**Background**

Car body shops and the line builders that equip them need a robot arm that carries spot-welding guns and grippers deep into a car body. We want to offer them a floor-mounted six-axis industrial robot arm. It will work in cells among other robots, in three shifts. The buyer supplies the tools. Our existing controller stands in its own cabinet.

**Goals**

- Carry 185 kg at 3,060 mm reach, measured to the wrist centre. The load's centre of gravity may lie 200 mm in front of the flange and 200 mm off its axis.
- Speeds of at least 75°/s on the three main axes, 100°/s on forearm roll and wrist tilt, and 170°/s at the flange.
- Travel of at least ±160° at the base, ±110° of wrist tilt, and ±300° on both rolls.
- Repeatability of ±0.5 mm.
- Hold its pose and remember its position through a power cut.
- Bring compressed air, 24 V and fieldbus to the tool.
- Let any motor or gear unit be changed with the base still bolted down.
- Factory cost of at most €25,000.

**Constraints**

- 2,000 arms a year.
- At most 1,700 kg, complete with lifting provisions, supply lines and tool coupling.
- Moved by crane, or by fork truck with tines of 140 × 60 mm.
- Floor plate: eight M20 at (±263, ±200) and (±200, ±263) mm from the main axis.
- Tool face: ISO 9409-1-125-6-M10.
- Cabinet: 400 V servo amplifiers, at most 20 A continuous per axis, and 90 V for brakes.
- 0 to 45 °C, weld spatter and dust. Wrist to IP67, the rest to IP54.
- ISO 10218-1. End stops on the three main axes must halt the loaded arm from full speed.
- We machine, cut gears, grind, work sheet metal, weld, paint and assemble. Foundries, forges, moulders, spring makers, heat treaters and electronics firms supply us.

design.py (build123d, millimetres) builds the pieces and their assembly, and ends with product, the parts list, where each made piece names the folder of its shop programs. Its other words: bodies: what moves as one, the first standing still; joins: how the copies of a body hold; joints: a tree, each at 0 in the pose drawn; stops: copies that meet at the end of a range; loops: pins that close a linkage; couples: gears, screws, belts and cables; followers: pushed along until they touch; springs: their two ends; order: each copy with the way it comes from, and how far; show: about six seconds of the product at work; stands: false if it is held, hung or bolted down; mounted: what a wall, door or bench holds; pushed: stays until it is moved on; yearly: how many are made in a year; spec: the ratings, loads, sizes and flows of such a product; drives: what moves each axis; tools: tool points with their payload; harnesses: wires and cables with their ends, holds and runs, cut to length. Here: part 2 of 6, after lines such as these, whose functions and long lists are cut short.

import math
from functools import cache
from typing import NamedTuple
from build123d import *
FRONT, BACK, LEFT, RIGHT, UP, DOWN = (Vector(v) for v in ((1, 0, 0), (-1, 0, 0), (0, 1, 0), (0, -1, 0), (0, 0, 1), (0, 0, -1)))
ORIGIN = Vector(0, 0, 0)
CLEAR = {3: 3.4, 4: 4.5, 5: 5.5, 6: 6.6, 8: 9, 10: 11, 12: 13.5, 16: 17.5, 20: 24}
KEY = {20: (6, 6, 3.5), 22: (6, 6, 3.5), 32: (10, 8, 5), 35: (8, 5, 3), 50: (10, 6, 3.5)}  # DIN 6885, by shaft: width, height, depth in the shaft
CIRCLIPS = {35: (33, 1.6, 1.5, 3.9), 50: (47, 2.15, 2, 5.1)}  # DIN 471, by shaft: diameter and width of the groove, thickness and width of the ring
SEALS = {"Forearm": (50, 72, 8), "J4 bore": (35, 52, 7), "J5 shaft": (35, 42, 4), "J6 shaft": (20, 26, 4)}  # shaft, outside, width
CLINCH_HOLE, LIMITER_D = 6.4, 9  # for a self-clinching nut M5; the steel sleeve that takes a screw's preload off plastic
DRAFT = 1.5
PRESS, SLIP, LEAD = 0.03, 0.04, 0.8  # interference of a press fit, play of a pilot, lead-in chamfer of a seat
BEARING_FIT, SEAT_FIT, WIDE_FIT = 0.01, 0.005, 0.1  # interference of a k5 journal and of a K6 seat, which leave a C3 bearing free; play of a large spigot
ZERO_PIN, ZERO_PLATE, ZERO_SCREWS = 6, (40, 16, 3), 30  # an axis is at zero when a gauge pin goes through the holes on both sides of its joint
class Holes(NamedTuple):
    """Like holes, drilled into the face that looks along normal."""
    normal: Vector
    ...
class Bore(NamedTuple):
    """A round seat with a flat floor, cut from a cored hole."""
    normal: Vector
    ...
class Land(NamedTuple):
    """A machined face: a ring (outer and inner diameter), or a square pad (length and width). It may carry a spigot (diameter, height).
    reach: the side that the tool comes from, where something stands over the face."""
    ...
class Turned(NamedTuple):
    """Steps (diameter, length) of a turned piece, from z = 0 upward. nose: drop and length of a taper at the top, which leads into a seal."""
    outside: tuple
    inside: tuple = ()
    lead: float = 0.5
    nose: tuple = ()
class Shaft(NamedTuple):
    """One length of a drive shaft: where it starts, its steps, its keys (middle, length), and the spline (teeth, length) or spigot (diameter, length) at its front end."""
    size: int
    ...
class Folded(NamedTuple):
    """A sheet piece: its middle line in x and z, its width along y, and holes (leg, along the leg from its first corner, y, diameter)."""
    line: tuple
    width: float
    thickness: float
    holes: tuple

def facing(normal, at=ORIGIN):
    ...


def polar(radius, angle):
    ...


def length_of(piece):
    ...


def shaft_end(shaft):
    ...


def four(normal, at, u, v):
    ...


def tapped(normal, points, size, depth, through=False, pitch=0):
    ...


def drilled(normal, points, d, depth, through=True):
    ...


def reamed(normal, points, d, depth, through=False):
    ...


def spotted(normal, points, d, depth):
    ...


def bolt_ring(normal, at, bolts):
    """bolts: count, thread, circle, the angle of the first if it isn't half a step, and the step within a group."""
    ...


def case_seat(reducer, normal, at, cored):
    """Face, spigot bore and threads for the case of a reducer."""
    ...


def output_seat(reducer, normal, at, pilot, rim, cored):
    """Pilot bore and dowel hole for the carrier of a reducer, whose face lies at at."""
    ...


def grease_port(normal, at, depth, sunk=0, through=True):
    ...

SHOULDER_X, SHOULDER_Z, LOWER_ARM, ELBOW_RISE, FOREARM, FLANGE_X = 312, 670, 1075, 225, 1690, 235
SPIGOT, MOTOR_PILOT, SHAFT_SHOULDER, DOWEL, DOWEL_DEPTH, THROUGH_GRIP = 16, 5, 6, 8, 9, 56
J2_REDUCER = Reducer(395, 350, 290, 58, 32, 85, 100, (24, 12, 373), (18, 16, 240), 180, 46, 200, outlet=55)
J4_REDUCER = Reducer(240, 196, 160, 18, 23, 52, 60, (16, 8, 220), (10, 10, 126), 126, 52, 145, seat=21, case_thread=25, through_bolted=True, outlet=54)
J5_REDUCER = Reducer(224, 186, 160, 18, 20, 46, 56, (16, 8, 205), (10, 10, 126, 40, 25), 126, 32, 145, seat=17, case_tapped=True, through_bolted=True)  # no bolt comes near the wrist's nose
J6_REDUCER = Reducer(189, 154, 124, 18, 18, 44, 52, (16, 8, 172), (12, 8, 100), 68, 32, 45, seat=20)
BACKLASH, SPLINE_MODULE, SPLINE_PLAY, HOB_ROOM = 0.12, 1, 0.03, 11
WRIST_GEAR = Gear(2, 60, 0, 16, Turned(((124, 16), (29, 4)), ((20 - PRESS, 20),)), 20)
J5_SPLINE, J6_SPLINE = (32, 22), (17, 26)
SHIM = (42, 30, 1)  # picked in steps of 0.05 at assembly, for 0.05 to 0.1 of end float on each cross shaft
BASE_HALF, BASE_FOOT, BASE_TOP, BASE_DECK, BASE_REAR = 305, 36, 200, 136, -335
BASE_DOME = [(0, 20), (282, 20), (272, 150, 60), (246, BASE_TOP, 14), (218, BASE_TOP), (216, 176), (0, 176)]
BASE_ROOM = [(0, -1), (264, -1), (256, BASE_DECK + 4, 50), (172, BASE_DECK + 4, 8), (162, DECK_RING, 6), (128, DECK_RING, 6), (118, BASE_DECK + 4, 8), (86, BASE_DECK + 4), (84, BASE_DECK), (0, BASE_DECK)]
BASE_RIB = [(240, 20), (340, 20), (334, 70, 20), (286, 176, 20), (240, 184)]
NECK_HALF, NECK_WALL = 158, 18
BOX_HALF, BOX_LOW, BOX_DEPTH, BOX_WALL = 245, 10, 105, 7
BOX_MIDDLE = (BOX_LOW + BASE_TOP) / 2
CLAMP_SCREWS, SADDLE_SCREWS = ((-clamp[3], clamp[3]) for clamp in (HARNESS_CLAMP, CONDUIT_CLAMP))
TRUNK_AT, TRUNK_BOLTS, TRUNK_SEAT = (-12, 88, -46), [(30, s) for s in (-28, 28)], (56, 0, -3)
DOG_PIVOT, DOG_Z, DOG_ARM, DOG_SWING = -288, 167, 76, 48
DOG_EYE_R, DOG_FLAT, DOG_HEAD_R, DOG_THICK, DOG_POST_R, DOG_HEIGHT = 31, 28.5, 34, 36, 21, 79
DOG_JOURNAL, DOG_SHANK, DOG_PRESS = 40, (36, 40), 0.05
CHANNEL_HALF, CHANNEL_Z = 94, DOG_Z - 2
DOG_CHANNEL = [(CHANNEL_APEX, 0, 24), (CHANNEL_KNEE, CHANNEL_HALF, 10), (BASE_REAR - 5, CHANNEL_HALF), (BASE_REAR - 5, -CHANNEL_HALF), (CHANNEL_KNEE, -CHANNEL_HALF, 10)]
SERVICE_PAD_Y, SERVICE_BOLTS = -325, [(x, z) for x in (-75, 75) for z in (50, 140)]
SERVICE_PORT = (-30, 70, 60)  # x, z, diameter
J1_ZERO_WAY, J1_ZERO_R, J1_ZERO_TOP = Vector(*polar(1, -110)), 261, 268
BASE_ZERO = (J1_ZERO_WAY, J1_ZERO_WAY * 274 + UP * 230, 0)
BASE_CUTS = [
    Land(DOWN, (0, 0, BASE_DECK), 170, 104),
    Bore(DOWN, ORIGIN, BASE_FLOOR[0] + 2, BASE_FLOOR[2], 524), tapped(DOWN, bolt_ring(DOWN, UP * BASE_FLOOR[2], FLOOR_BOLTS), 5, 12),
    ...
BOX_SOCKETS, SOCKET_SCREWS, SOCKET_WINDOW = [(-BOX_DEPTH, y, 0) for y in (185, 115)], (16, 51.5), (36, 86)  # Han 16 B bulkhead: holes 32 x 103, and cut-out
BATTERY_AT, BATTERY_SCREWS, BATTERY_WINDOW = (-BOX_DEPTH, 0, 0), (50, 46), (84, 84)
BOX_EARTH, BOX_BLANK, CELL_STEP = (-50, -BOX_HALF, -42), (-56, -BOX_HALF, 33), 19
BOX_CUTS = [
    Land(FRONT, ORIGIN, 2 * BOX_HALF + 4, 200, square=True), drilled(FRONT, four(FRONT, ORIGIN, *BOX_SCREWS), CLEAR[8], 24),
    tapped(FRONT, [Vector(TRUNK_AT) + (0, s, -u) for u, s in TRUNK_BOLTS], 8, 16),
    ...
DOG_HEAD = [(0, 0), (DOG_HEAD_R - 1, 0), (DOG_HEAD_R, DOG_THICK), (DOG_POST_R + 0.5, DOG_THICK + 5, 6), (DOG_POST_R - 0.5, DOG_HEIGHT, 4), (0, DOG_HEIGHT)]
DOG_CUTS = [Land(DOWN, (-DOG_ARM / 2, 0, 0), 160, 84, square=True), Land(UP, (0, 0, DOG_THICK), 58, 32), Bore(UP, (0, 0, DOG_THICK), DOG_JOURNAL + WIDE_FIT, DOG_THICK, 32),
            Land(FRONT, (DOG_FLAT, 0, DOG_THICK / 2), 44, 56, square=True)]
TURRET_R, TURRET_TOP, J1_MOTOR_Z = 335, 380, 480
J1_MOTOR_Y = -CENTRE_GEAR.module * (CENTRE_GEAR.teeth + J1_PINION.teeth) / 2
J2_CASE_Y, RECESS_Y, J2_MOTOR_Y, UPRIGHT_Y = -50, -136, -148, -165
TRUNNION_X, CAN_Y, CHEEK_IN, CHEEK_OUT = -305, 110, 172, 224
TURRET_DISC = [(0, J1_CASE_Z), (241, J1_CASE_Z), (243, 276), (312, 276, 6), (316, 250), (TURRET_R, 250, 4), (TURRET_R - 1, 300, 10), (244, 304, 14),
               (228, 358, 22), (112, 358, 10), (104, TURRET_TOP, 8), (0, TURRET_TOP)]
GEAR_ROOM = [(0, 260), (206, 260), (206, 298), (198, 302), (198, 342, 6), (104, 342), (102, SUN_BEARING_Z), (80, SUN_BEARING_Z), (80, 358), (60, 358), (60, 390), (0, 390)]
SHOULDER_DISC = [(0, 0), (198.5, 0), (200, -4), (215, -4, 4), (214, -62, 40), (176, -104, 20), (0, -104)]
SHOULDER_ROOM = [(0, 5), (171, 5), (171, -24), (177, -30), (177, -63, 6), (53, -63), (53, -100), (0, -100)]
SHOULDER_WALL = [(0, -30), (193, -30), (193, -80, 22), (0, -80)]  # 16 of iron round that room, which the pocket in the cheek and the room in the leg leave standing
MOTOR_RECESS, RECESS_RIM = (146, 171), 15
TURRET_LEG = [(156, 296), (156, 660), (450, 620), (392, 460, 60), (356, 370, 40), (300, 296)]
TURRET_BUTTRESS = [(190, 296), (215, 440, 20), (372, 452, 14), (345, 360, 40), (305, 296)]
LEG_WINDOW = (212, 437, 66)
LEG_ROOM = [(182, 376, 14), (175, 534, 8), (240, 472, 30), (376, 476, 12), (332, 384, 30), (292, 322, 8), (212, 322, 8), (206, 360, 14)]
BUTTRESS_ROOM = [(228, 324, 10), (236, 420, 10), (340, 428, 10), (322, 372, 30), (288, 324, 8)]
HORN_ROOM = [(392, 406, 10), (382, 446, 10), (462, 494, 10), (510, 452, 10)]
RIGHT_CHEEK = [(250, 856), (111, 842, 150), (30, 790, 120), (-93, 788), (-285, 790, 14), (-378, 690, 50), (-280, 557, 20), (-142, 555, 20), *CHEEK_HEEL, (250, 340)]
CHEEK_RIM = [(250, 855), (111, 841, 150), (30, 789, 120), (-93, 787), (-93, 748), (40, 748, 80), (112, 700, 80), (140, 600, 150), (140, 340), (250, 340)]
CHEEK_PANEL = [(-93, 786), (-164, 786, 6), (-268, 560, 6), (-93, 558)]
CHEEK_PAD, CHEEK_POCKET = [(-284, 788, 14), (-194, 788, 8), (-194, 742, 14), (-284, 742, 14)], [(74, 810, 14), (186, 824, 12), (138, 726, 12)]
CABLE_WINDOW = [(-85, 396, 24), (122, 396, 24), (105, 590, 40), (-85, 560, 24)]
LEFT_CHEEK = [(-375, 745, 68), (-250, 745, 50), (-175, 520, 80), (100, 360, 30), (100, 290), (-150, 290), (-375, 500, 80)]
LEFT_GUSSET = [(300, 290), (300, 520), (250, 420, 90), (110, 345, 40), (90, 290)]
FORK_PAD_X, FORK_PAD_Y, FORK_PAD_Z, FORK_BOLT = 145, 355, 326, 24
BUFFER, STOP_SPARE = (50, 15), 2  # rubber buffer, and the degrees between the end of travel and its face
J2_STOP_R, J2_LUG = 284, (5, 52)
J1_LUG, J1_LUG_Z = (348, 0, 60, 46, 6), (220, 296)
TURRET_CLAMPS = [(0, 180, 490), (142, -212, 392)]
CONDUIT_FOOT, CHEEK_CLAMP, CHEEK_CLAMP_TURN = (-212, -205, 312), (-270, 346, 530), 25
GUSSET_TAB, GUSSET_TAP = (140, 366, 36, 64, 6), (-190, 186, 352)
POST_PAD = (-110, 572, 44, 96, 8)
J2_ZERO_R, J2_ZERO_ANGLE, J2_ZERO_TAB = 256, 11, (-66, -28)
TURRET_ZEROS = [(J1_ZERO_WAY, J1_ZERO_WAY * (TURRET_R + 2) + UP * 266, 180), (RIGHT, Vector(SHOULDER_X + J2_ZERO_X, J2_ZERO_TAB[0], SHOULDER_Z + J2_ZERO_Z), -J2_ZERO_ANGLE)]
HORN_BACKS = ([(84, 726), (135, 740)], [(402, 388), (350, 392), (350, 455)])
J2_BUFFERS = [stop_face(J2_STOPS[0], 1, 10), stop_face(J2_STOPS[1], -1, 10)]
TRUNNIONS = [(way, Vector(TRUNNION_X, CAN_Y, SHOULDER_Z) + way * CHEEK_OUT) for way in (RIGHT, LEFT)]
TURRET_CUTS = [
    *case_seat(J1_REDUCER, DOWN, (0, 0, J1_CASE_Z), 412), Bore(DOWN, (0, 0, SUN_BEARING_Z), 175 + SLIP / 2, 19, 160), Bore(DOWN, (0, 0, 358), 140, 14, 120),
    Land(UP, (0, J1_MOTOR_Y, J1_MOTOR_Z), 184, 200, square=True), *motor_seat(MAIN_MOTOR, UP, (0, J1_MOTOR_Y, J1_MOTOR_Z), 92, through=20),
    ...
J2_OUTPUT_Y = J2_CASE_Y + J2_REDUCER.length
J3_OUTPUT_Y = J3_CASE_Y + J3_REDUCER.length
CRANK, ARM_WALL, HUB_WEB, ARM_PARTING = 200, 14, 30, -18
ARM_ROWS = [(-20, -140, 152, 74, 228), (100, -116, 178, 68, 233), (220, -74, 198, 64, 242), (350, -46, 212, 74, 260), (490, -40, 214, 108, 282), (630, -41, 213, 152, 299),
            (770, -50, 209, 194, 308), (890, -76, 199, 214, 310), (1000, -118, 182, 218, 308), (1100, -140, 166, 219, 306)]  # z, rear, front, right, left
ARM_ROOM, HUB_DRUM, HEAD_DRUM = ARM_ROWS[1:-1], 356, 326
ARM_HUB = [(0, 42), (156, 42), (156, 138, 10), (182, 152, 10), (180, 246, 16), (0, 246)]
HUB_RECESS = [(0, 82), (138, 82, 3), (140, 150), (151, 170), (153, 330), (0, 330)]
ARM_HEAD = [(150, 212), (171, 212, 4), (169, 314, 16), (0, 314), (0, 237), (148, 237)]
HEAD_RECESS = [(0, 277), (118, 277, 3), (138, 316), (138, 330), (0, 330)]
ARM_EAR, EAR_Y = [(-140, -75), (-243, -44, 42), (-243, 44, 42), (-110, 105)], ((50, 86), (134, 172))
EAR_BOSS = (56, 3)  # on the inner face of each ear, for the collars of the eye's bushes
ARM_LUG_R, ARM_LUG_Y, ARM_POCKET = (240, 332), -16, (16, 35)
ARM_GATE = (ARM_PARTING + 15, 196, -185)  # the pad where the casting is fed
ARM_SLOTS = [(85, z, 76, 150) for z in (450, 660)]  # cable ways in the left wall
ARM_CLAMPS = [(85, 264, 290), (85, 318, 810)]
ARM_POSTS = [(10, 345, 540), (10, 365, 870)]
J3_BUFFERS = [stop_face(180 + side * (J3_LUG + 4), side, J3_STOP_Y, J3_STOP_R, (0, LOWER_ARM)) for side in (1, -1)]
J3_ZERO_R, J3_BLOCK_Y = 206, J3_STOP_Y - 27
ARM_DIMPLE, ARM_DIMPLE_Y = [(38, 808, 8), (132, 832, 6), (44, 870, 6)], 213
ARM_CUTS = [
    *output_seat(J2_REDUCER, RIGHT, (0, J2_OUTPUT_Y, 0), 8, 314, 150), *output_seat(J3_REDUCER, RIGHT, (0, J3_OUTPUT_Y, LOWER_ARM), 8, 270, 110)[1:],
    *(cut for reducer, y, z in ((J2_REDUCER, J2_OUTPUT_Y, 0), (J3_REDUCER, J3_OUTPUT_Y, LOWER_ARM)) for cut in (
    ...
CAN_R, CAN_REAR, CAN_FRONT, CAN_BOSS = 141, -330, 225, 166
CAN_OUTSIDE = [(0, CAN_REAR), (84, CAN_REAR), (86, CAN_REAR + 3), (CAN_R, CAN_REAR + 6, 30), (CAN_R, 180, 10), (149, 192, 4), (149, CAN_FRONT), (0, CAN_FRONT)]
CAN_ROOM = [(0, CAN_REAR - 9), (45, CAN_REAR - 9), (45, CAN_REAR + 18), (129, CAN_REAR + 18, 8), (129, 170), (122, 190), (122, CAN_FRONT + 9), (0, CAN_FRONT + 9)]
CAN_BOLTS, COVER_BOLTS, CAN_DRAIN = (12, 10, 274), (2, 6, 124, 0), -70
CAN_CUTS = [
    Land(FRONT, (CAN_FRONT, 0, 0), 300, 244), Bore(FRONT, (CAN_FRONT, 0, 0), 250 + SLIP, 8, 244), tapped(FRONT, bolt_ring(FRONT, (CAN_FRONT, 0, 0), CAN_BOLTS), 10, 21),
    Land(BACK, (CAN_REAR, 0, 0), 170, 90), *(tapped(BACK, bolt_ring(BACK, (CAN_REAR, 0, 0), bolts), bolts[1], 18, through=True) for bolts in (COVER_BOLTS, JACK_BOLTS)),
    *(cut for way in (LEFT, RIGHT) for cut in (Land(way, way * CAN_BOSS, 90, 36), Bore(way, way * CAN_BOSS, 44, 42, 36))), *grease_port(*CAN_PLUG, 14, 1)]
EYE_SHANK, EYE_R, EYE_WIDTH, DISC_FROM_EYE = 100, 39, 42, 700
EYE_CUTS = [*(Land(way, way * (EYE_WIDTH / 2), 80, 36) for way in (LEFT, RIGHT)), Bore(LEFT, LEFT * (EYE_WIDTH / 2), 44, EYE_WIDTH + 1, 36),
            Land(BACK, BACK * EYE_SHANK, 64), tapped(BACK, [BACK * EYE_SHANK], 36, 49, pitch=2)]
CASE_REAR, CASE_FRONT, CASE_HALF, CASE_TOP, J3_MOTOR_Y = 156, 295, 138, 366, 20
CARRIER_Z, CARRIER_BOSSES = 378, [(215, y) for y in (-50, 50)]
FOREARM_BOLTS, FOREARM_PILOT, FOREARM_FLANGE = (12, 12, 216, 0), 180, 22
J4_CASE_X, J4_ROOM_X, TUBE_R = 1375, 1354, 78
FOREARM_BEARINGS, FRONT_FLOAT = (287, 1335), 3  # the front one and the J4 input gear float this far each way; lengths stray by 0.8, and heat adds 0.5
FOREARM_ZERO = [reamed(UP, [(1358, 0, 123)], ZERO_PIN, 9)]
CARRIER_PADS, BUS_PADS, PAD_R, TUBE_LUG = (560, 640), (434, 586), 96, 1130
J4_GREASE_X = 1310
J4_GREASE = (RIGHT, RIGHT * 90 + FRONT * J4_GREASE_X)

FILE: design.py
FOREARM_CUTS = [
    Land(BACK, (CASE_FRONT, 0, 0), 250, 64, spigot=(FOREARM_PILOT - WIDE_FIT, 8)), Bore(BACK, (FOREARM_BEARINGS[0], 0, 0), 80 - SLIP / 2, 16, 64),
    Bore(BACK, (FOREARM_BEARINGS[0] + 16, 0, 0), SEALS["Forearm"][1], 11, 64), Land(FRONT, (CASE_FRONT + FOREARM_FLANGE, 0, 0), 250, 184, reach=tuple(BACK)),
    drilled(BACK, bolt_ring(BACK, (CASE_FRONT, 0, 0), FOREARM_BOLTS), CLEAR[12], FOREARM_FLANGE + 3), *FOREARM_ZERO,
    *case_seat(J4_REDUCER, FRONT, (J4_CASE_X, 0, 0), 188), Land(FRONT, (J4_ROOM_X, 0, 0), 186, 64),
    Bore(FRONT, (J4_ROOM_X, 0, 0), 80 + SLIP / 2, J4_ROOM_X - FOREARM_BEARINGS[1] + FRONT_FLOAT, 64), Bore(FRONT, (FOREARM_BEARINGS[1] - FRONT_FLOAT, 0, 0), SEALS["Forearm"][1], 10, 64),
    tapped(UP, [(x, 0, PAD_R) for x in CARRIER_PADS], 10, 20), tapped(UP, [(TUBE_LUG, 0, 88)], 8, 12), tapped(RIGHT, [(x, -PAD_R, 0) for x in BUS_PADS], 10, 19),
    *grease_port(*J4_GREASE, 15, 16, through=False),
    drilled(FRONT, [RIGHT * 77 + FRONT * J4_ROOM_X], 6, J4_ROOM_X - J4_GREASE_X, through=False)]  # from the inlet to the J4 reducer

# The three concentric drive shafts. Their bearings stop on circlips and shoulders, and the wrist slides onto two splines.
# A needle bearing in the front of the J4 shaft steadies the J5 shaft, and a thin ball bearing in that one's bored seat the J6 shaft: they whirl above 3,000 rpm and run at 2,570
J4_WHEEL_X, J5_WHEEL_X, J6_WHEEL_X, STEADY_X, NEEDLE_X = 240, 204, 181, 930, 1385
# Each is longer than the lathe takes, so it is turned in two lengths. A spigot lines them up and its shoulder sets the length; the seam is laser-welded, and they are ground as one.
# The spigot backs the weld, so nothing comes through into a bore, and the seam shrinks by about 0.1. The nearest seat begins 31 from it.
J4_SPIGOT, J5_SPIGOT, J6_SPIGOT, SPIGOT_LEAD = (44, 30), (29.5, 30), (10, 20), 0.5
J4_SOCKET, J5_SOCKET = ((d + SLIP / 2, length + 1) for d, length in (J4_SPIGOT, J5_SPIGOT))
J4_SHAFT = Shaft(50, 256, Turned(((50 + BEARING_FIT, 47), CIRCLIPS[50][:2], (50, 894.85)), ((40, 944),), LEAD), ((272, 25),), spigot=J4_SPIGOT)
J5_SHAFT = Shaft(35, 217, Turned(((35 + BEARING_FIT, 37), CIRCLIPS[35][:2], (35, 624.4)), ((26, 663),), LEAD), ((228, 18),), spigot=J5_SPIGOT)
J6_SHAFT = Shaft(20, 171, Turned(((20 + BEARING_FIT, 45), (22, 714), (20 + BEARING_FIT, 6), (19.94, 34)), lead=LEAD), ((193, 18),), spigot=(J6_SPIGOT[0] - SLIP / 2, J6_SPIGOT[1]))
J6_SOCKET = (reamed(DOWN, [UP * shaft_end(J6_SHAFT)], J6_SPIGOT[0], J6_SPIGOT[1] + 4), drilled(LEFT, [(0, 10, shaft_end(J6_SHAFT) + J6_SPIGOT[1] + 2)], 3, 6))  # and its vent
J4_SHAFT_END = Shaft(50, shaft_end(J4_SHAFT), Turned(((50, 132.85), CIRCLIPS[50][:2], (50 + BEARING_FIT, 75)), (J4_SOCKET, (40, 154), (42 - SLIP / 2, 25)), LEAD), ((1368, 28),))
J5_SHAFT_END = Shaft(35, shaft_end(J5_SHAFT), Turned(((35, 715), (29.4, HOB_ROOM), (34, J5_SPLINE[1])), (J5_SOCKET, (25 + SLIP / 2, 29), (24, 684), (26, 4)), LEAD), (), J5_SPLINE)
J6_SHAFT_END = Shaft(20, shaft_end(J6_SHAFT), Turned(((19.94, 659), (14.4, HOB_ROOM), (19, J6_SPLINE[1])), lead=LEAD), (), J6_SPLINE, holes=J6_SOCKET)

# ---------------------------------------------------------------- wrist (origin at the wrist centre, y along J5)

J4_OUTPUT_X = J4_CASE_X + J4_REDUCER.length - FOREARM
J5_OUTPUT_Y = -64
J5_CASE_Y = J5_OUTPUT_Y - J5_REDUCER.length
J6_OUTPUT_X = 216
J6_CASE_X = J6_OUTPUT_X - J6_REDUCER.length
CROSS_X = WRIST_GEAR.module * WRIST_GEAR.teeth
NECK_ROWS = [(-240, 146, 146, 70), (-200, 138, 126, 52), (-160, 128, 108, 32), (-110, 122, 106, 26), (-40, 114, 108, 24)]  # x, width, height, corner
NECK_FLANGE = [(0, J4_OUTPUT_X - 5), (88, J4_OUTPUT_X - 5), (88, -234, 5), (72, -228), (0, -228)]
WRIST_SIDE, WRIST_JOURNAL = 58, (60 - BEARING_FIT, 24)  # for the seal and the floating bearing of the tilt housing
WRIST_BARREL = [(0, J5_OUTPUT_Y - 5), (88, J5_OUTPUT_Y - 5), (88, -46, 4), (76, -40, 4), (76, WRIST_SIDE, 10), (0, WRIST_SIDE)]
WRIST_NOSE, NECK_BEARING_X = 56, -47
NECK_ROOM = [(0, -270), (42, -270), (40, -110), (29, -90), (29, NECK_BEARING_X), (47, NECK_BEARING_X), (47, 45), (41, 45), (41, 70), (0, 70)]
BARREL_ROOM = [(0, -80), (47, -80), (47, -34), (60, -28), (60, 44, 10), (33, 44), (32, 51), (18, 51), (18, 90), (0, 90)]
TILT_BEARING_Y, CROSS_BEARING_Y, GEAR_Y, CHEEK_Y = 69, 58, 106, (97, 126)
GAUGE_PAD, GAUGE_PAD_AT = (40, 52, 6), (-136, 0, 56)
J4_DRAIN = (RIGHT, Vector(-196, -67, 0))  # the grease of J4 leaves through its carrier and the neck, in front of the collar
WRIST_CUTS = [
    *output_seat(J4_REDUCER, BACK, (J4_OUTPUT_X, 0, 0), 5, 178, 83), tapped(BACK, bolt_ring(BACK, (J4_OUTPUT_X, 0, 0), J4_REDUCER.output_bolts), 10, 17),
    *output_seat(J5_REDUCER, RIGHT, (0, J5_OUTPUT_Y, 0), 5, 178, 94), tapped(RIGHT, bolt_ring(RIGHT, (0, J5_OUTPUT_Y, 0), J5_REDUCER.output_bolts), 10, 17),
    Land(LEFT, (0, WRIST_SIDE, 0), 110, 36, spigot=WRIST_JOURNAL), Bore(LEFT, (0, WRIST_SIDE + WRIST_JOURNAL[1], 0), 42 - SEAT_FIT, 24, 36),
    Bore(FRONT, (WRIST_NOSE, 0, 0), 90, 12, 82, lead=0), Bore(FRONT, (NECK_BEARING_X, 0, 0), 65 - SEAT_FIT, 14, 58, lead=0),
    Land(UP, GAUGE_PAD_AT, GAUGE_PAD[0] + 6, GAUGE_PAD[1] + 6, square=True), reamed(UP, [GAUGE_PAD_AT], ZERO_PIN, 9),
    drilled(BACK, [(J4_OUTPUT_X, -J4_REDUCER.outlet, 0)], 6, J4_DRAIN[1].X - J4_OUTPUT_X, through=False), *grease_port(*J4_DRAIN, 16, 3, through=False)]
TILT_CHEEK_R, GEAR_POCKET_R, BELL_R, BELL_REAR, BEVEL_BOX_R = 78, 64, 95, 136, 39
# The cover hands J5's torque to a saddle that reaches round the reducer: six M12 hold 3,500 N m by friction, and dowels 142 apart keep the two bearings in line.
TILT_PAD, TILT_SADDLE = (116, 160), (28, J5_REDUCER.flange + 6)  # from x and to x of its foot; its thickness and inner diameter
TILT_SADDLE_OUTLINE = [(86, -100, 6), (112, -100, 10), (160, -50, 10), (160, 50, 10), (112, 100, 10), (86, 100, 6)]
# The foot tapers from the saddle's whole outline to this one, and is blended into the rim of the bell
TILT_FOOT, TILT_FOOT_Y = [(TILT_PAD[0], -70, 8), (140, -70, 10), *TILT_SADDLE_OUTLINE[2:4], (140, 70, 10), (TILT_PAD[0], 70, 8)], -56
TILT_PAD_BOLTS = [(x, J5_CASE_Y, side * z) for x, z in ((101, 86), (132, 54), (143, 18)) for side in (-1, 1)]
TILT_PAD_DOWELS = [(117, J5_CASE_Y, z) for z in (-71, 71)]
GEAR_COVER_SCREWS = [(x + polar(71, a)[0], CHEEK_Y[1], polar(71, a)[1]) for x, angles in ((0, (90, 150, 210, 270)), (CROSS_X, (-90, -30, 30, 90))) for a in angles]
GEAR_COVER_DOWELS = [(CROSS_X / 2, CHEEK_Y[1], z) for z in (-62, 62)]
GEAR_COVER, TILT_COVER = 18, 34
J6_GREASE = (BACK, (BELL_REAR, 0, 60))
TILT_ZERO = [reamed(UP, [(154, 0, BELL_R)], ZERO_PIN, 9)]
TILT_CUTS = [
    *case_seat(J6_REDUCER, FRONT, (J6_CASE_X, 0, 0), 146), Land(FRONT, (J6_CASE_X - J6_REDUCER.seat, 0, 0), 144, 60), *TILT_ZERO,
    Land(LEFT, (CROSS_X / 2, CHEEK_Y[1], 0), 280, 160, square=True), tapped(LEFT, GEAR_COVER_SCREWS, 6, 12), reamed(LEFT, GEAR_COVER_DOWELS, DOWEL, DOWEL_DEPTH),
    *(Bore(LEFT, (x, CHEEK_Y[1], 0), 2 * GEAR_POCKET_R, CHEEK_Y[1] - GEAR_Y + 3, cored, lead=0) for x, cored in ((0, 78), (CROSS_X, 36))),
    Bore(LEFT, (CROSS_X, GEAR_Y - 3, 0), 42 - SEAT_FIT, GEAR_Y - 3 - CROSS_BEARING_Y, 36),
    Bore(RIGHT, (0, 60, 0), 85 - SEAT_FIT, 22, 78), Land(RIGHT, (123, J5_CASE_Y, 0), 80, 206, square=True),
    tapped(RIGHT, TILT_PAD_BOLTS, 12, 21), reamed(RIGHT, TILT_PAD_DOWELS, DOWEL, DOWEL_DEPTH), *grease_port(*J6_GREASE, 9)]
WRIST_GREASE = [(LEFT, (CROSS_X / 2, CHEEK_Y[1] + GEAR_COVER + 2, 0)), (RIGHT, (0, J5_CASE_Y - TILT_COVER, 0))]
TILT_COVER_DISH = [(0, 0), (114.5, 0), (114, 22, 4), (92, 24, 4), (84, TILT_COVER - 2, 10), (0, TILT_COVER)]
TILT_COVER_LUG = [(48, -101), (113, -101, 12), (161, -51, 12), (161, 51, 12), (113, 101, 12), (48, 101)]
TILT_COVER_FACE = [Land(LEFT, (24, J5_CASE_Y, z), 290, 130, square=True) for z in (-55, 55)]  # in two halves, with the clamps moved between them
TILT_COVER_CUTS = [
    Bore(LEFT, (0, J5_CASE_Y, 0), J5_REDUCER.spigot + WIDE_FIT, J5_REDUCER.seat, 170), Bore(LEFT, (0, J5_CASE_Y - J5_REDUCER.seat, 0), 177, 3, 170, lead=0),
    drilled(LEFT, bolt_ring(LEFT, (0, J5_CASE_Y, 0), J5_REDUCER.case_bolts), CLEAR[8], 24), drilled(LEFT, TILT_PAD_BOLTS, CLEAR[12], 22),
    reamed(LEFT, TILT_PAD_DOWELS, DOWEL, DOWEL_DEPTH), spotted(RIGHT, bolt_ring(RIGHT, (0, J5_CASE_Y - 25, 0), J5_REDUCER.case_bolts), 15, 9),
    spotted(RIGHT, [Vector(p) + RIGHT * 22 for p in TILT_PAD_BOLTS], 20, 7), *grease_port(*WRIST_GREASE[1], 14)]
GEAR_COVER_CUTS = [
    Land(RIGHT, (CROSS_X / 2, CHEEK_Y[1], 0), 280, 160, square=True), *(Bore(RIGHT, (x, CHEEK_Y[1], 0), 42 + SLIP / 2, 12 + SHIM[2] + WIDE_FIT / 2) for x in (0, CROSS_X)),
    drilled(RIGHT, GEAR_COVER_SCREWS, CLEAR[6], 12), reamed(RIGHT, GEAR_COVER_DOWELS, DOWEL, 14, through=True),
    spotted(LEFT, [Vector(p) + LEFT * 12 for p in GEAR_COVER_SCREWS], 11, 5), *grease_port(*WRIST_GREASE[0], 20)]
CROSS_SHAFT = Turned(((20 + BEARING_FIT, 48), (25, 36), (20 + BEARING_FIT, 32)))  # from y = 22
CROSS_SHAFT_Y, CROSS_KEYS = 22, ((14, 18), (94, 14))
TOOL_FLANGE = Turned(((160, 23),), ((124 + SLIP, 4), (22, 11), (80, 8)), 1)  # ISO 9409-1-125-6-M10
TOOL_BOLTS, TOOL_DOWEL = (6, 10, 125), 10
INSULATOR = Turned(((80 - 2 * SLIP, 6), (170, 14)), ((40, 14), (80, 6)))
TOOL_DOWEL_AT, CHANGER_DOWEL_AT = ((side * TOOL_BOLTS[2] / 2, 0) for side in (1, -1))  # one dowel from each side, so that none bridges the insulating disc
J6_DRAIN, J6_DRAIN_R = (BACK, (-80, 0, 9.5)), 16.5  # the grease leaves in front of the reducer
TOOL_FLANGE_HOLES = [drilled(UP, bolt_ring(UP, (0, 0, 23), J6_REDUCER.output_bolts), CLEAR[8], 19), spotted(UP, bolt_ring(UP, (0, 0, 23), J6_REDUCER.output_bolts), 14, 8.5),
                     tapped(UP, bolt_ring(UP, (0, 0, 23), TOOL_BOLTS), 10, 14), reamed(UP, [(*TOOL_DOWEL_AT, 23)], TOOL_DOWEL, 11),
                     reamed(UP, [(J6_REDUCER.dowel_circle / 2, 0, 15)], DOWEL, 11, through=True), spotted(DOWN, [(-J6_DRAIN_R, 0, 4)], 8, 8.5)]
TOOL_FLANGE_RIM_HOLES = [drilled(BACK, [J6_DRAIN[1]], 5, 78 - J6_DRAIN_R, through=False), tapped(BACK, [J6_DRAIN[1]], 10, 9, pitch=1), reamed(LEFT, [(0, 80, 11.5)], ZERO_PIN, 9)]
INSULATOR_HOLES = [drilled(UP, bolt_ring(UP, (0, 0, 20), TOOL_BOLTS), CLEAR[10], 14),
                   reamed(UP, [(*at, 20) for at in (TOOL_DOWEL_AT, CHANGER_DOWEL_AT)], TOOL_DOWEL, 14, through=True)]
BOLT_SLEEVE = Turned(((13, 18), (28, 3)), ((10.2, 21),), 0)  # the bolt's preload puts 100 MPa on its collar
CHANGER, CHANGER_MODULES = (200, 62), [(0, 125, 110, 70), (125, 0, 70, 100), (-125, 0, 70, 100)]
CHANGER_PORTS, CHANGER_CLAMP = {"supply": (-104, -50, 34), "bus": (-104, -50, 57), "air": (-142, -50, 45)}, (0, -114, 55)
CHANGER_HOLES = [tapped(RIGHT, [Vector(CHANGER_CLAMP) + UP * s for s in CLAMP_SCREWS], 6, 16, through=True)]

# ---------------------------------------------------------------- dress pack

CONDUIT_D, GUIDE_BORE = 66, 76
WEAR_RING, WEAR_RING_AT, WEAR_RING_SLOPE = (92, 40), (890, 112, 445), (5, 15)  # diameter and width; to the left and downward
CARRIER_THICK = 6
CARRIER = [(60, -110, 20), (280, -110, 40), (420, -30, 60), (680, -30, 20), (680, 130, 20), (500, 130, 30), (465, 240, 14), (335, 240, 14), (300, 130, 30), (60, 130, 20)]
CARRIER_CLAMP = (400, 218, 0)
SHELL_Z, SHELL_LOW, SHELL_HIGH, SHELL_WALL, SHELL_EDGE, SHELL_MOUTH = 466, 82, 56, 4, 38, 42
SHELL_PLAN = [(-185, -175, 170), (278, -175, 46), (278, -50, 46), (420, 45, 120), (738, 45, 46), (738, 165, 46), (300, 175, 300), (-185, 175, 170)]
SHELL_IN, SHELL_OUT = (278, -130), (738, 105)
SHELL_SCREWS = [(110, -70), (110, 105), (380, 105), (600, 105)]
CARRIER_HOLES = [tapped(UP, [(x, y, CARRIER_THICK) for x, y in SHELL_SCREWS], 6, CARRIER_THICK, through=True)]
SHELL_COLLARS = ((SHELL_IN, 54, -45), (SHELL_OUT, 60, -40))  # mouth, radius, and where each begins
SHELL_LATCHES, LATCH, SHELL_EAR = [(205, -175, -90), (676, 45, -90), (205, 175, 90), (660, 166.8, 89), (-185, 0, 180)], (24, -20, 35), 11  # x, y, way; width, foot, top
LID_PAD, LID_PAD_RISE = (646, SHELL_OUT[1], 70, 60, 12), 9

# The conduit slides out of the housing as the wrist pulls it, and a spring round it draws it back with 85 to 205 N. Four ribs guide the spring and its holder
RETURN_SPRING, RETURN_FITTED, RETURN_STROKE, SPRING_HOLDER = (5, 84, 30, 680), 480, 280, (92, 40)
CONDUIT_REDUCER = [(33, -20), (35, -20), (37, -12), (37, 20), (18, 44), (14, 44), (14, 40), (33, 18)]  # a slim conduit goes on from it round the wrist
SLIDE_BUSH_X = SHELL_OUT[0] - 5
SLIDE_BUSH = [(36, 0, 3), (50, 0), (50, 6), (SHELL_MOUTH, 6), (SHELL_MOUTH, 11), (52, 11), (52, 29, 6), (38, 29, 6), (35, 14)]
# The fixed end of the loop: the anchor shuts round 36 of corrugation, its front grips the cables and the hose, and its two collars hold it in the housing's wall
CONDUIT_ANCHOR = [(CONDUIT_D / 2, -40), (39, -40), (39, -7), (48, -7), (48, 1), (SHELL_MOUTH, 1), (SHELL_MOUTH, 6), (49, 6), (49, 12, 2), (8.5, 12, 3), (8.5, -4), (CONDUIT_D / 2, -4)]
HOLDER_X, RIB_Y, RIB_LOW, RIB_HIGH = SLIDE_BUSH_X - RETURN_FITTED, 30, 36.6, 31.5
BUS_PLATE, BUS_Y, BUS_AT = (176, 216, 4), -196, (510, 228)
BUS_MODULE, BUS_SCREWS, BUS_PORTS = (128, 150, 42), (54, 67), (-42, -14, 14, 42)
BUS_EARTH, SERVICE_EARTH = (-70, 92), (-64, 62)  # screws for the earth jumpers of the two modules
CARRIER_SPACER = Turned(((26, CARRIER_Z - ELBOW_RISE - PAD_R),), ((11, CARRIER_Z - ELBOW_RISE - PAD_R),))
BUS_SPACER = Turned(((26, -BUS_Y - PAD_R),), ((11, -BUS_Y - PAD_R),))
COLLAR_X, COLLAR_TURN, COLLAR_CLAMP, COLLAR_GAP = 1409, 25, (36, 120), 1
COLLAR = [(94, 0), (116, 0), (114.5, 62, 5), (95.5, 62, 2)]
COLLAR_SEAT, COLLAR_SCREW_R, COLLAR_GRIP = 18, 107, 12  # the screws stand over the middle of the seat, and draw the halves onto it across the gap
COLLAR_CUTS = [Land(BACK, (0, 58, 0), 124, 240, square=True), Bore(BACK, ORIGIN, J4_REDUCER.spigot, COLLAR_SEAT, 188), Land(RIGHT, (30, COLLAR_GAP, 0), 80, 250, square=True),
               tapped(RIGHT, [(COLLAR_SEAT / 2, COLLAR_GAP, -COLLAR_SCREW_R)], 6, 14),
               drilled(RIGHT, [(COLLAR_SEAT / 2, COLLAR_GAP, COLLAR_SCREW_R)], CLEAR[6], COLLAR_GRIP),
               spotted(LEFT, [(COLLAR_SEAT / 2, 66, COLLAR_SCREW_R + 6)], 23, 66 - COLLAR_GRIP), tapped(LEFT, [(*COLLAR_CLAMP, s) for s in SADDLE_SCREWS], 8, 16)]
SERVICE_BOX, SERVICE_AT, SERVICE_SHEET = (320, 150, 200), (35, 115), 3  # length, depth, height; x and z of its middle
SERVICE_SCREWS = (140, 83)
SERVICE_BACK = Folded(((144.5, 72), (144.5, 98.5), (1.5, 98.5), (1.5, -98.5), (144.5, -98.5), (144.5, -72)), 308, SERVICE_SHEET,
                      (*((2, 98.5 + SERVICE_AT[1] - z, x - SERVICE_AT[0], CLEAR[8]) for x, z in SERVICE_BOLTS),
                       *((leg, along, s * SERVICE_SCREWS[0], CLINCH_HOLE) for leg, along in ((0, SERVICE_SCREWS[1] - 72), (4, 98.5 - SERVICE_SCREWS[1])) for s in (-1, 1)),
                       (2, 98.5 + SERVICE_AT[1] - SERVICE_PORT[1], SERVICE_PORT[0] - SERVICE_AT[0], 32.4)))  # x runs out from the base
SERVICE_MODULE, SERVICE_SOCKET, SERVICE_COUPLINGS = (68, 0), (70, 22), ((122, -45), (82, -56), (42, -56))
SERVICE_FEEDS = ((-70, -56), (-100, -56))  # where 24 V and bus go in through the cover
SERVICE_COVER = Folded(((0, 158.5), (147.5, 158.5), (147.5, -158.5), (0, -158.5)), 200, SERVICE_SHEET,
                       (*((1, 158.5 + a * SERVICE_SCREWS[0], b * SERVICE_SCREWS[1], CLEAR[5]) for a in (-1, 1) for b in (-1, 1)),
                        *((1, 158.5 - SERVICE_MODULE[0] - p.X, p.Y - SERVICE_MODULE[1], CLEAR[5]) for p in four(UP, ORIGIN, *BUS_SCREWS)), *((1, 158.5 - y, -z, 16.4) for y, z in SERVICE_FEEDS),
                        (1, 158.5 - SERVICE_EARTH[0], -SERVICE_EARTH[1], CLEAR[5]), (2, 147.5 - SERVICE_SOCKET[0], -SERVICE_SOCKET[1], 32.4), *((2, 147.5 - x, -z, 16.4) for x, z in SERVICE_COUPLINGS)))
CONDUIT_SEAT = (-70, 0, 96)
CONDUIT_BRACKET = Folded(((11, 3), (-36, 3), (-36, 93), (-92, 93)), 120, 6, (*((0, 11, s, CLEAR[8]) for s in (-25, 25)), *((2, -36 - CONDUIT_SEAT[0], s, CLEAR[8]) for s in SADDLE_SCREWS)))


# ================================================================ modelling helpers (they act on the part that is being built)

CUT = Mode.SUBTRACT
SKETCH_PLANES = {"x": (Plane.YZ, FRONT), "y": (Plane.XZ, LEFT), "z": (Plane.XY, UP)}


def outline(points):
    """A sketch through points (u, v) or (u, v, corner radius)."""
    with BuildSketch() as sketch:
        Polygon(*[p[:2] for p in points], align=None)
        for u, v, radius in (p for p in points if len(p) > 2):
            fillet(sketch.vertices().sort_by_distance((u, v))[0], radius)
    return sketch.sketch


def disc(u, v, d):
    with BuildSketch() as sketch, Locations((u, v)):
        Circle(d / 2)
    return sketch.sketch


def oval(u, v, a, b):
    with BuildSketch() as sketch, Locations((u, v)):
        Ellipse(a, b)
    return sketch.sketch


def oblong(u, v, width, height, radius=0):
    """A rectangle with round corners; a slot, where the radius is half its shorter side."""
    with BuildSketch() as sketch, Locations((u, v)):
        if 2 * radius == min(width, height):
            SlotOverall(max(width, height), min(width, height), rotation=90 * (height > width))
        elif radius:
            RectangleRounded(width, height, radius)
        else:
            Rectangle(width, height)
    return sketch.sketch


def octagon_corners(flats, corners, radius):
    a, b = flats / 2, corners / math.sqrt(2) - flats / 2
    return [(u, v, radius) for u, v in ((a, b), (b, a), (-b, a), (-a, b), (-a, -b), (-b, -a), (b, -a), (a, -b))]


def octagon(flats, corners, radius=2):
    return outline(octagon_corners(flats, corners, radius))


def hexagon(flats):
    return outline([polar(flats / math.sqrt(3), 60 * k) for k in range(6)])


def sector(inner, outer, first, last, centre=(0, 0), radius=5):
    """A block between two rays; angles run from up toward the front."""
    corners = ((inner, first), (outer, first), (outer, (first + last) / 2), (outer, last), (inner, last), (inner, (first + last) / 2))
    return outline([(centre[0] + polar(r, a)[1], centre[1] + polar(r, a)[0], radius) for r, a in corners])


def slab(axis, sketch, start, end, edge=0, mode=Mode.ADD, ends=(0, -1), draft=0):
    """Extrudes a sketch along an axis, and rounds the edges of its ends."""
    plane, way = SKETCH_PLANES[axis]
    run = way * (end - start)
    foot = [face if face.normal_at().dot(run) > 0 else -face for face in (Pos(way * start) * (plane * sketch)).faces()]
    with BuildPart() as block:
        extrude(foot, run.length, dir=run.normalized(), taper=draft)
        if edge:
            levels = block.edges().group_by(Axis(ORIGIN, way))
            fillet([e for k in ends for e in levels[k]], edge)
    add(block.part, mode=mode)


def spun(normal, at, profile, mode=Mode.ADD):
    """Revolves a profile of (radius, height) about normal."""
    plane = facing(normal, at)
    revolve(Plane(at, x_dir=plane.x_dir, z_dir=-plane.y_dir) * outline(profile), Axis(at, normal), mode=mode)


def sleeve(outer, inner, start, end, mode=Mode.ADD, normal=UP, at=ORIGIN):
    spun(normal, at, [(inner / 2, start), (outer / 2, start), (outer / 2, end), (inner / 2, end)], mode)


def boss(normal, at, d, height):
    """A cast boss whose top lies at at."""
    spun(normal, at, [(0, 0), (d / 2, 0), (d / 2 + height / 8, -height), (0, -height)])


def zero_pad(mark, thick, low, high):
    """An upright flat for a zero plate of J1."""
    normal, at, _ = mark
    middle = at - normal * (thick / 2)
    slab("z", Pos(middle.X, middle.Y) * Rot(0, 0, math.degrees(math.atan2(normal.Y, normal.X))) * oblong(0, 0, thick, ZERO_PLATE[0] + 12, 5), low, high)


def blend(radius):
    """Fillets the last feature into what was there."""
    fillet(edges(Select.NEW), radius)


def drill_depth(holes):
    """How deep the drill's full diameter goes."""
    return holes.depth + (0 if holes.through else {"tap": 2 * holes.pitch, "ream": 1}.get(holes.kind, 0))


def drill_size(holes):
    return {"tap": round(holes.d - holes.pitch + 0.01, 1), "ream": round(holes.d - 0.2, 1)}.get(holes.kind, holes.d)


def drill(holes):
    r, core, deep = holes.d / 2, drill_size(holes) / 2, drill_depth(holes)
    profile = [(0, 0), (r, 0), (r, -holes.depth)]
    if holes.through or holes.kind == "spot":
        profile.append((0, -holes.depth))
    else:
        profile += [(core, -holes.depth), (core, -deep)] * (core < r) + [(0, -deep - core * math.tan(math.radians(20)))]
    with BuildPart() as tool:
        spun(holes.normal, ORIGIN, profile)
    with Locations(*holes.points):
        add(tool.part, mode=CUT)


def machine(cuts):
    """Cuts the seats and holes of a casting."""
    for cut in cuts:
        if isinstance(cut, Land) and cut.spigot:
            r, height = cut.spigot[0] / 2, cut.spigot[1]
            spun(cut.normal, cut.at, [(cut.inner / 2, 0), (r, 0), (r, height - LEAD), (r - LEAD, height), (cut.inner / 2, height)])
        elif isinstance(cut, Bore):
            r = cut.d / 2
            spun(cut.normal, cut.at, [(0, 0), (r + cut.lead, 0), *[(r, -cut.lead)] * (cut.lead > 0), (r, -cut.depth), (0, -cut.depth)], CUT)
        elif isinstance(cut, Holes):
            drill(cut)


def stepped(steps, lead, inside=False):
    """The line (radius, z) of a row of steps, with a chamfer on each outer corner."""
    line, z, way = [], 0, 1 if inside else -1
    for k, (d, length) in enumerate(steps):
        r = d / 2
        drops = [(steps[n][0] / 2 - r) * way if 0 <= n < len(steps) else 4 * lead for n in (k - 1, k + 1)]
        first, last = (lead if drop > 2.5 * lead else 0 for drop in drops)
        line += [(r + way * first, z)] * (first > 0) + [(r, z + first), (r, z + length - last)] + [(r + way * last, z + length)] * (last > 0)
        z += length
    return line


def turn(piece, start=0):
    outside = stepped(piece.outside, piece.lead)
    if piece.nose:
        r, top = piece.outside[-1][0] / 2, length_of(piece)
        outside[-2:] = [(r, top - piece.nose[1]), (r - piece.nose[0], top)]
    inside = stepped(piece.inside, min(piece.lead, 1) * (piece.inside[0][0] > 14), True) if piece.inside else [(0, 0), (0, outside[-1][1])]
    spun(UP, UP * start, outside + inside[::-1])


def half_tooth(module, teeth, radius, backlash=BACKLASH):
    """Half the angle that an involute tooth takes up at a radius."""
    pitch_r, pressure = module * teeth / 2, math.radians(20)
    here = math.acos(min(1, pitch_r * math.cos(pressure) / radius))
    return math.degrees((math.pi * module / 2 - backlash) / (2 * pitch_r) + math.tan(pressure) - pressure - math.tan(here) + here)


def tooth_gaps(module, teeth, backlash=BACKLASH):
    """The gaps of a spur gear that has a tooth on +x."""
    pitch_r = module * teeth / 2
    root, tip = pitch_r - 1.25 * module, pitch_r + 1.05 * module
    foot = max(root, pitch_r * math.cos(math.radians(20)))
    flank = [(r, half_tooth(module, teeth, r, backlash)) for r in (foot, (foot + tip) / 2, tip)]
    step = 360 / teeth
    with BuildSketch() as gap:
        with BuildLine():
            near, far = [polar(r, a) for r, a in flank], [polar(r, step - a) for r, a in flank]
            ThreePointArc(*near)
            ThreePointArc(*far)
            Polyline(near[2], polar(tip + module, step / 2), far[2])
            Polyline(near[0], *[polar(root, flank[0][1]), polar(root, step - flank[0][1])] * (foot > root), far[0])
        make_face()
    return Sketch([Rot(0, 0, step * k) * gap.face() for k in range(teeth)])


def keyway_top(shaft):
    _, height, depth = KEY[shaft]
    return shaft / 2 - depth + height + 0.3


def hub_keyway(shaft, start, end):
    slab("z", oblong(keyway_top(shaft) / 2, 0, keyway_top(shaft), KEY[shaft][0] + SLIP), start, end, mode=CUT)


def shaft_keyway(shaft, middle, length):
    width, _, depth = KEY[shaft]
    slab("x", oblong(0, middle, width, length, width / 2), shaft / 2 - depth, shaft, mode=CUT)


def turned_piece(piece, *holes):
    with BuildPart() as part:
        turn(piece)
        for pattern in holes:
            drill(pattern)
    return part.part


def spur_gear(gear):
    with BuildPart() as part:
        turn(gear.blank)
        slab("z", tooth_gaps(gear.module, gear.teeth), gear.start, gear.end, mode=CUT)
        hub_keyway(gear.shaft, 0, length_of(gear.blank))
    return part.part


def machined(casting, cuts):
    with BuildPart() as part:
        add(casting)
        machine(cuts)
    return part.part


def plate(sketch, thickness, holes=()):
    with BuildPart() as part:
        extrude(sketch, thickness, dir=UP)
        for u, v, d in holes:
            slab("z", disc(u, v, d), 0, thickness, mode=CUT)
    return part.part


# ================================================================ castings


@cache
def base_casting():
    with BuildPart() as base:
        slab("z", oblong(0, 0, 2 * BASE_HALF, 2 * BASE_HALF, 36), 0, BASE_FOOT, 5, ends=(-1,), draft=DRAFT)
        spun(UP, ORIGIN, BASE_DOME)
        blend(10)
        with BuildPart(mode=Mode.PRIVATE) as rib:
            slab("y", outline(BASE_RIB), -30, 30)
            slab("x", outline([(-22, 0), (22, 0), (17, BASE_TOP), (-17, BASE_TOP)]), 0, 400, mode=Mode.INTERSECT)
            fillet([e for side in (0, -1) for e in rib.faces().sort_by(Axis.Y)[side].edges()], 9)
        with PolarLocations(0, 4, 45):
            add(rib.part)
        blend(8)
        # cable tunnel to the connector box
        slab("x", oblong(0, BASE_TOP / 2, 2 * NECK_HALF, BASE_TOP - 4, 14), BASE_REAR + 5, -222)
        slab("x", oblong(0, BASE_TOP / 2, 2 * BOX_HALF, BASE_TOP, 14), BASE_REAR, BASE_REAR + 26)
        slab("y", oblong(0, 90, 186, 146, 16), SERVICE_PAD_Y, -240)
        blend(10)
        spun(UP, ORIGIN, BASE_ROOM, CUT)
        slab("x", oblong(0, 78, 2 * (NECK_HALF - NECK_WALL), 120, 16), BASE_REAR, -200, mode=CUT)
        slab("y", disc(*SERVICE_PORT), SERVICE_PAD_Y, -230, mode=CUT)
        sleeve(107, 0, BASE_DECK, BASE_TOP, CUT)
        # the channel of the J1 stop, and the seat of its pin
        slab("z", outline(DOG_CHANNEL), CHANNEL_Z, BASE_TOP + 5, 3, CUT, ends=(0,))
        boss(UP, (DOG_PIVOT, 0, DOG_Z), 54, 8)
        boss(DOWN, (DOG_PIVOT, 0, DOG_Z - DOG_SHANK[1] - 1), 64, 16)
        sleeve(28, 0, DOG_Z - DOG_SHANK[1] - 1, DOG_Z, CUT, at=(DOG_PIVOT, 0, 0))
        zero_pad(BASE_ZERO, 28, BASE_DECK + 8, J1_ZERO_TOP)
    return base.part


def make_base():
    return machined(base_casting(), BASE_CUTS)


@cache
def connector_box_casting():
    width, height = 2 * BOX_HALF, BASE_TOP - BOX_LOW
    with BuildPart() as box:
        slab("x", oblong(0, 0, width, height, 16), 0, -BOX_DEPTH, 6, ends=(0,), draft=1)
        slab("x", oblong(0, 0, width - 2 * BOX_WALL, height - 70, 8), 0, BOX_WALL + 1 - BOX_DEPTH, mode=CUT, draft=1)
        slab("x", oblong(0, 0, width - 70, height - 2 * BOX_WALL, 8), 0, BOX_WALL + 1 - BOX_DEPTH, mode=CUT, draft=1)
        slab("x", oblong(BOX_EARTH[1] + 12, BOX_EARTH[2] - 6, 14, 40, 3), BOX_WALL - BOX_DEPTH, BOX_EARTH[0] + 14, draft=1)
        for u, s in TRUNK_BOLTS:
            slab("x", oblong(TRUNK_AT[1] + s, TRUNK_AT[2] - u - 3, 20, 26, 5), BOX_WALL - BOX_DEPTH, TRUNK_AT[0], draft=1)
        # the channel of the J1 stop runs on across the top
        floor = CHANNEL_Z - BOX_MIDDLE
        slab("x", oblong(0, floor - BOX_WALL + 20, 2 * (CHANNEL_HALF + BOX_WALL + 1), 40, 4), 0, BOX_WALL - BOX_DEPTH)
        slab("x", oblong(0, floor + 29, 2 * CHANNEL_HALF + 2, 60, 6), -BOX_DEPTH, 0, mode=CUT, draft=0.5)
        for (_, y, z), window in [(at, SOCKET_WINDOW) for at in BOX_SOCKETS] + [(BATTERY_AT, BATTERY_WINDOW)]:
            slab("x", oblong(y, z, *window, 4), -BOX_DEPTH, BOX_WALL + 2 - BOX_DEPTH, mode=CUT, draft=2)
    return box.part


def make_connector_box():
    return machined(connector_box_casting(), BOX_CUTS)


@cache
def stop_dog_casting():
    with BuildPart() as dog:
        slab("z", oblong(-DOG_ARM / 2, 0, DOG_ARM + 2 * DOG_EYE_R, 2 * DOG_EYE_R, DOG_EYE_R), DOG_THICK, 0, draft=DRAFT)
        spun(UP, (-DOG_ARM, 0, 0), DOG_HEAD)
        sleeve(32, 0, 0, DOG_THICK, CUT)
        split(bisect_by=Plane.YZ.offset(DOG_FLAT), keep=Keep.BOTTOM)  # where the casting is fed
    return dog.part


def make_stop_dog():
    return machined(stop_dog_casting(), DOG_CUTS)


def stop_horn(normal, at, back, root):
    """The side outline of a horn on the shoulder disc whose face carries a buffer."""
    out = (at - Vector(SHOULDER_X, at.Y, SHOULDER_Z) + normal * BUFFER[1]).normalized()
    corners = [(p.X, p.Z) for p in (at - out * root, at + out * 32, at + out * 30 - normal * 24)]
    return outline([(*corner, 8) for corner in corners + back])


@cache
def turret_casting():
    shoulder, motor = (SHOULDER_X, SHOULDER_Z), (0, J1_MOTOR_Y, 0)
    with BuildPart() as turret:
        spun(UP, ORIGIN, TURRET_DISC)
        # the upright that carries J2
        spun(LEFT, (SHOULDER_X, J2_CASE_Y, SHOULDER_Z), SHOULDER_DISC)
        slab("y", oval(*shoulder, *(r + RECESS_RIM for r in MOTOR_RECESS)), UPRIGHT_Y, -100, 6, ends=(0,))
        blend(10)
        slab("y", outline(TURRET_LEG), UPRIGHT_Y + 7, J2_CASE_Y - 8, 12)
        slab("y", outline(TURRET_BUTTRESS), -90, 70, 12)
        for (normal, at), back, root, right in zip(J2_BUFFERS, HORN_BACKS, (78, 120), (-90, -124)):
            slab("y", stop_horn(normal, at, back, root), right, 38, 6)
        sleeve(J2_REDUCER.flange + 8, 0, 0, 130, CUT, LEFT, (SHOULDER_X, J2_CASE_Y, SHOULDER_Z))
        # the cheeks that carry the balancer
        slab("y", outline(RIGHT_CHEEK), CAN_Y - CHEEK_OUT + 4, CAN_Y - CHEEK_IN, 8)
        blend(3)
        slab("y", outline(CHEEK_RIM), -128, -90, 7, ends=(0,))
        slab("y", outline(CHEEK_PANEL), -118, -90, 4, ends=(0,))
        slab("y", outline(CHEEK_PAD), -116, -90, 3, ends=(0,))
        slab("y", oblong(*POST_PAD), -126, -90, 3, ends=(0,))
        with BuildPart(mode=CUT):
            slab("y", outline(CHEEK_POCKET), -170, -96, 6)
            spun(LEFT, (SHOULDER_X, J2_CASE_Y, SHOULDER_Z), SHOULDER_WALL, CUT)
        slab("y", outline(LEFT_CHEEK), CAN_Y + CHEEK_IN, CAN_Y + CHEEK_OUT - 8, 10)
        slab("x", outline(LEFT_GUSSET), -190, -160, 8)
        slab("x", oblong(*GUSSET_TAB), -192, -158, 3)
        for way, at in TRUNNIONS:
            boss(way, at, 96, 14)
            sleeve(42, 0, -60, 0, CUT, way, at)
        # the stand of the J1 motor
        spun(UP, motor, [(0, 290), (72, 290), (64, 330, 30), (60, 440, 20), (80, 462), (0, 462)])
        blend(10)
        slab("z", oblong(0, J1_MOTOR_Y - 2, 180, 212, 14), J1_MOTOR_Z - 20, J1_MOTOR_Z)
        # pads for fork pockets and clamps, and the lug of the J1 stop
        for side in (-1, 1):
            for x in (-FORK_PAD_X, FORK_PAD_X):
                slab("y", oblong(x, FORK_PAD_Z - 2, 96, 60, 10), *sorted((side * 262, side * FORK_PAD_Y)))
        for x, y, z in TURRET_CLAMPS[::-1]:
            slab("z", oblong(x, y, 90, 32, 8), 296, z)
        blend(8)
        slab("z", oblong(*CONDUIT_FOOT[:2], 36, 80, 8), 296, CONDUIT_FOOT[2])
        slab("y", Pos(CHEEK_CLAMP[::2]) * Rot(0, 0, CHEEK_CLAMP_TURN) * oblong(0, 0, 40, 122, 8), 310, CHEEK_CLAMP[1])
        blend(8)
        slab("z", oblong(*J1_LUG), *J1_LUG_Z, 3)
        zero_pad(TURRET_ZEROS[0], 14, 255, 280)
        slab("y", sector(203, J2_ZERO_R + 14, J2_ZERO_ANGLE - 6, J2_ZERO_ANGLE + 6, shoulder), *J2_ZERO_TAB)
        # cored rooms and windows
        slab("y", oval(*shoulder, *MOTOR_RECESS), UPRIGHT_Y - 20, RECESS_Y, 6, CUT)
        slab("y", oblong(*shoulder, 176, 212, 16), J2_MOTOR_Y, RECESS_Y + 2)
        spun(LEFT, (SHOULDER_X, J2_CASE_Y, SHOULDER_Z), SHOULDER_ROOM, CUT)
        spun(UP, ORIGIN, GEAR_ROOM, CUT)
        sleeve(92, 0, 303, J1_MOTOR_Z, CUT, at=motor)
        slab("y", disc(*LEG_WINDOW), UPRIGHT_Y, -100, mode=CUT)
        for room, start, end in ((LEG_ROOM, -136, -82), (BUTTRESS_ROOM, -100, 80), (HORN_ROOM, -98, 50)):
            slab("y", outline(room), start, end, mode=CUT)
        slab("y", outline(CABLE_WINDOW), -119, -55, mode=CUT)
    return turret.part


def make_turret():
    return machined(turret_casting(), TURRET_CUTS)


def arm_section(z, rear, front, right, left, wall=0):
    """The lower arm's section: it narrows toward the front, for draft."""
    rear, front, right, left, lean = rear + wall, front - wall, right + wall, left - wall, 5
    return Plane.XY.offset(z) * outline([(rear, right, 30 - wall), (front, right + lean, 22 - wall), (front, left - lean, 30 - wall), (rear, left, 30 - wall)])


@cache
def lower_arm_casting():
    head = (0, 0, LOWER_ARM)
    with BuildPart() as arm:
        loft([arm_section(*row) for row in ARM_ROWS])
        spun(LEFT, ORIGIN, ARM_HUB)
        spun(LEFT, head, ARM_HEAD)
        boss(DOWN, ARM_GATE, 64, 10)
        for way, outer, inner in ((LEFT, *EAR_Y[0]), (RIGHT, *EAR_Y[1][::-1])):
            slab("y", outline(ARM_EAR), *sorted((outer, inner - way.Y * EAR_BOSS[1])), 3)
            boss(way, (-CRANK, inner, 0), EAR_BOSS[0], EAR_BOSS[1] + 1)
        slab("y", disc(-CRANK, 0, 82), EAR_Y[1][1], 260, mode=CUT)
        slab("y", disc(-CRANK, 0, 32), EAR_Y[0][0], EAR_Y[1][1], mode=CUT)
        # the lug that meets the buffers of J2, and the block that carries those of J3
        slab("y", sector(*ARM_LUG_R, *J2_LUG, radius=8), ARM_LUG_Y, 110, 5)
        blend(8)
        slab("y", sector(ARM_LUG_R[0] - 20, ARM_LUG_R[1] - 26, *ARM_POCKET, radius=8), ARM_LUG_Y - 10, 48, 5, CUT)
        corners = [at + normal.cross(LEFT) * s for normal, at in J3_BUFFERS for s in (-30, 30)]
        stop_block = outline([(p.X, p.Z, 5) for p in corners])
        slab("y", stop_block, J3_BLOCK_Y, 260, 3)
        blend(6)
        for x, y, z in ARM_CLAMPS:
            slab("y", oblong(x, z, 92, 36, 8), y - 30, y)
            blend(5)
        for x, y, z in ARM_POSTS:
            slab("y", oblong(x, z, 122, 30, 10), 270, y)
            blend(8)
        with BuildPart(mode=CUT):
            loft([arm_section(*row, ARM_WALL) for row in ARM_ROOM])
            sleeve(HUB_DRUM, 0, 0, 400, CUT, LEFT)
            sleeve(HEAD_DRUM, 0, 0, 400, CUT, LEFT, head)
        for x, z, width, height in ARM_SLOTS:
            slab("y", oblong(x, z, width, height, 36), 235, 340, mode=CUT)
        with BuildPart(mode=CUT):  # the dimple ends at the stop block, whose buffer needs the whole face
            slab("y", outline(ARM_DIMPLE), J3_BLOCK_Y, ARM_DIMPLE_Y)
            slab("y", stop_block, J3_BLOCK_Y, ARM_DIMPLE_Y, mode=CUT)
        spun(LEFT, ORIGIN, HUB_RECESS, CUT)
        spun(LEFT, head, HEAD_RECESS, CUT)
        sleeve(298, 0, 205, 237, CUT, LEFT, head)
        sleeve(150, 0, 30, J2_OUTPUT_Y + 4, CUT, LEFT)
        sleeve(110, 0, 230, J3_OUTPUT_Y + 4, CUT, LEFT, head)
    return arm.part


def make_lower_arm():
    return machined(lower_arm_casting(), ARM_CUTS)

@cache
def balancer_can_casting():
    with BuildPart() as can:
        spun(FRONT, ORIGIN, CAN_OUTSIDE)
        for way in (LEFT, RIGHT):
            boss(way, way * CAN_BOSS, 86, 40)
            blend(10)
        boss(DOWN, (CAN_DRAIN, -75, -CAN_R), 26, 36)
        blend(5)
        spun(FRONT, ORIGIN, CAN_ROOM, CUT)
        slab("y", disc(0, 0, 36), -CAN_BOSS, CAN_BOSS, mode=CUT)
    return can.part


def make_balancer_can():
    return machined(balancer_can_casting(), CAN_CUTS)


@cache
def rod_eye_casting():
    with BuildPart() as eye:
        spun(LEFT, ORIGIN, [(0, -EYE_WIDTH / 2), (EYE_R - 1, -EYE_WIDTH / 2), (EYE_R, 0), (EYE_R - 1, EYE_WIDTH / 2), (0, EYE_WIDTH / 2)])
        spun(FRONT, ORIGIN, [(0, -EYE_SHANK), (29, -EYE_SHANK), (29, -68, 10), (22.5, -54, 10), (20, -30), (0, -30)])
        slab("y", disc(0, 0, 36), -EYE_WIDTH, EYE_WIDTH, mode=CUT)
    return eye.part


def make_rod_eye():
    return machined(rod_eye_casting(), EYE_CUTS)
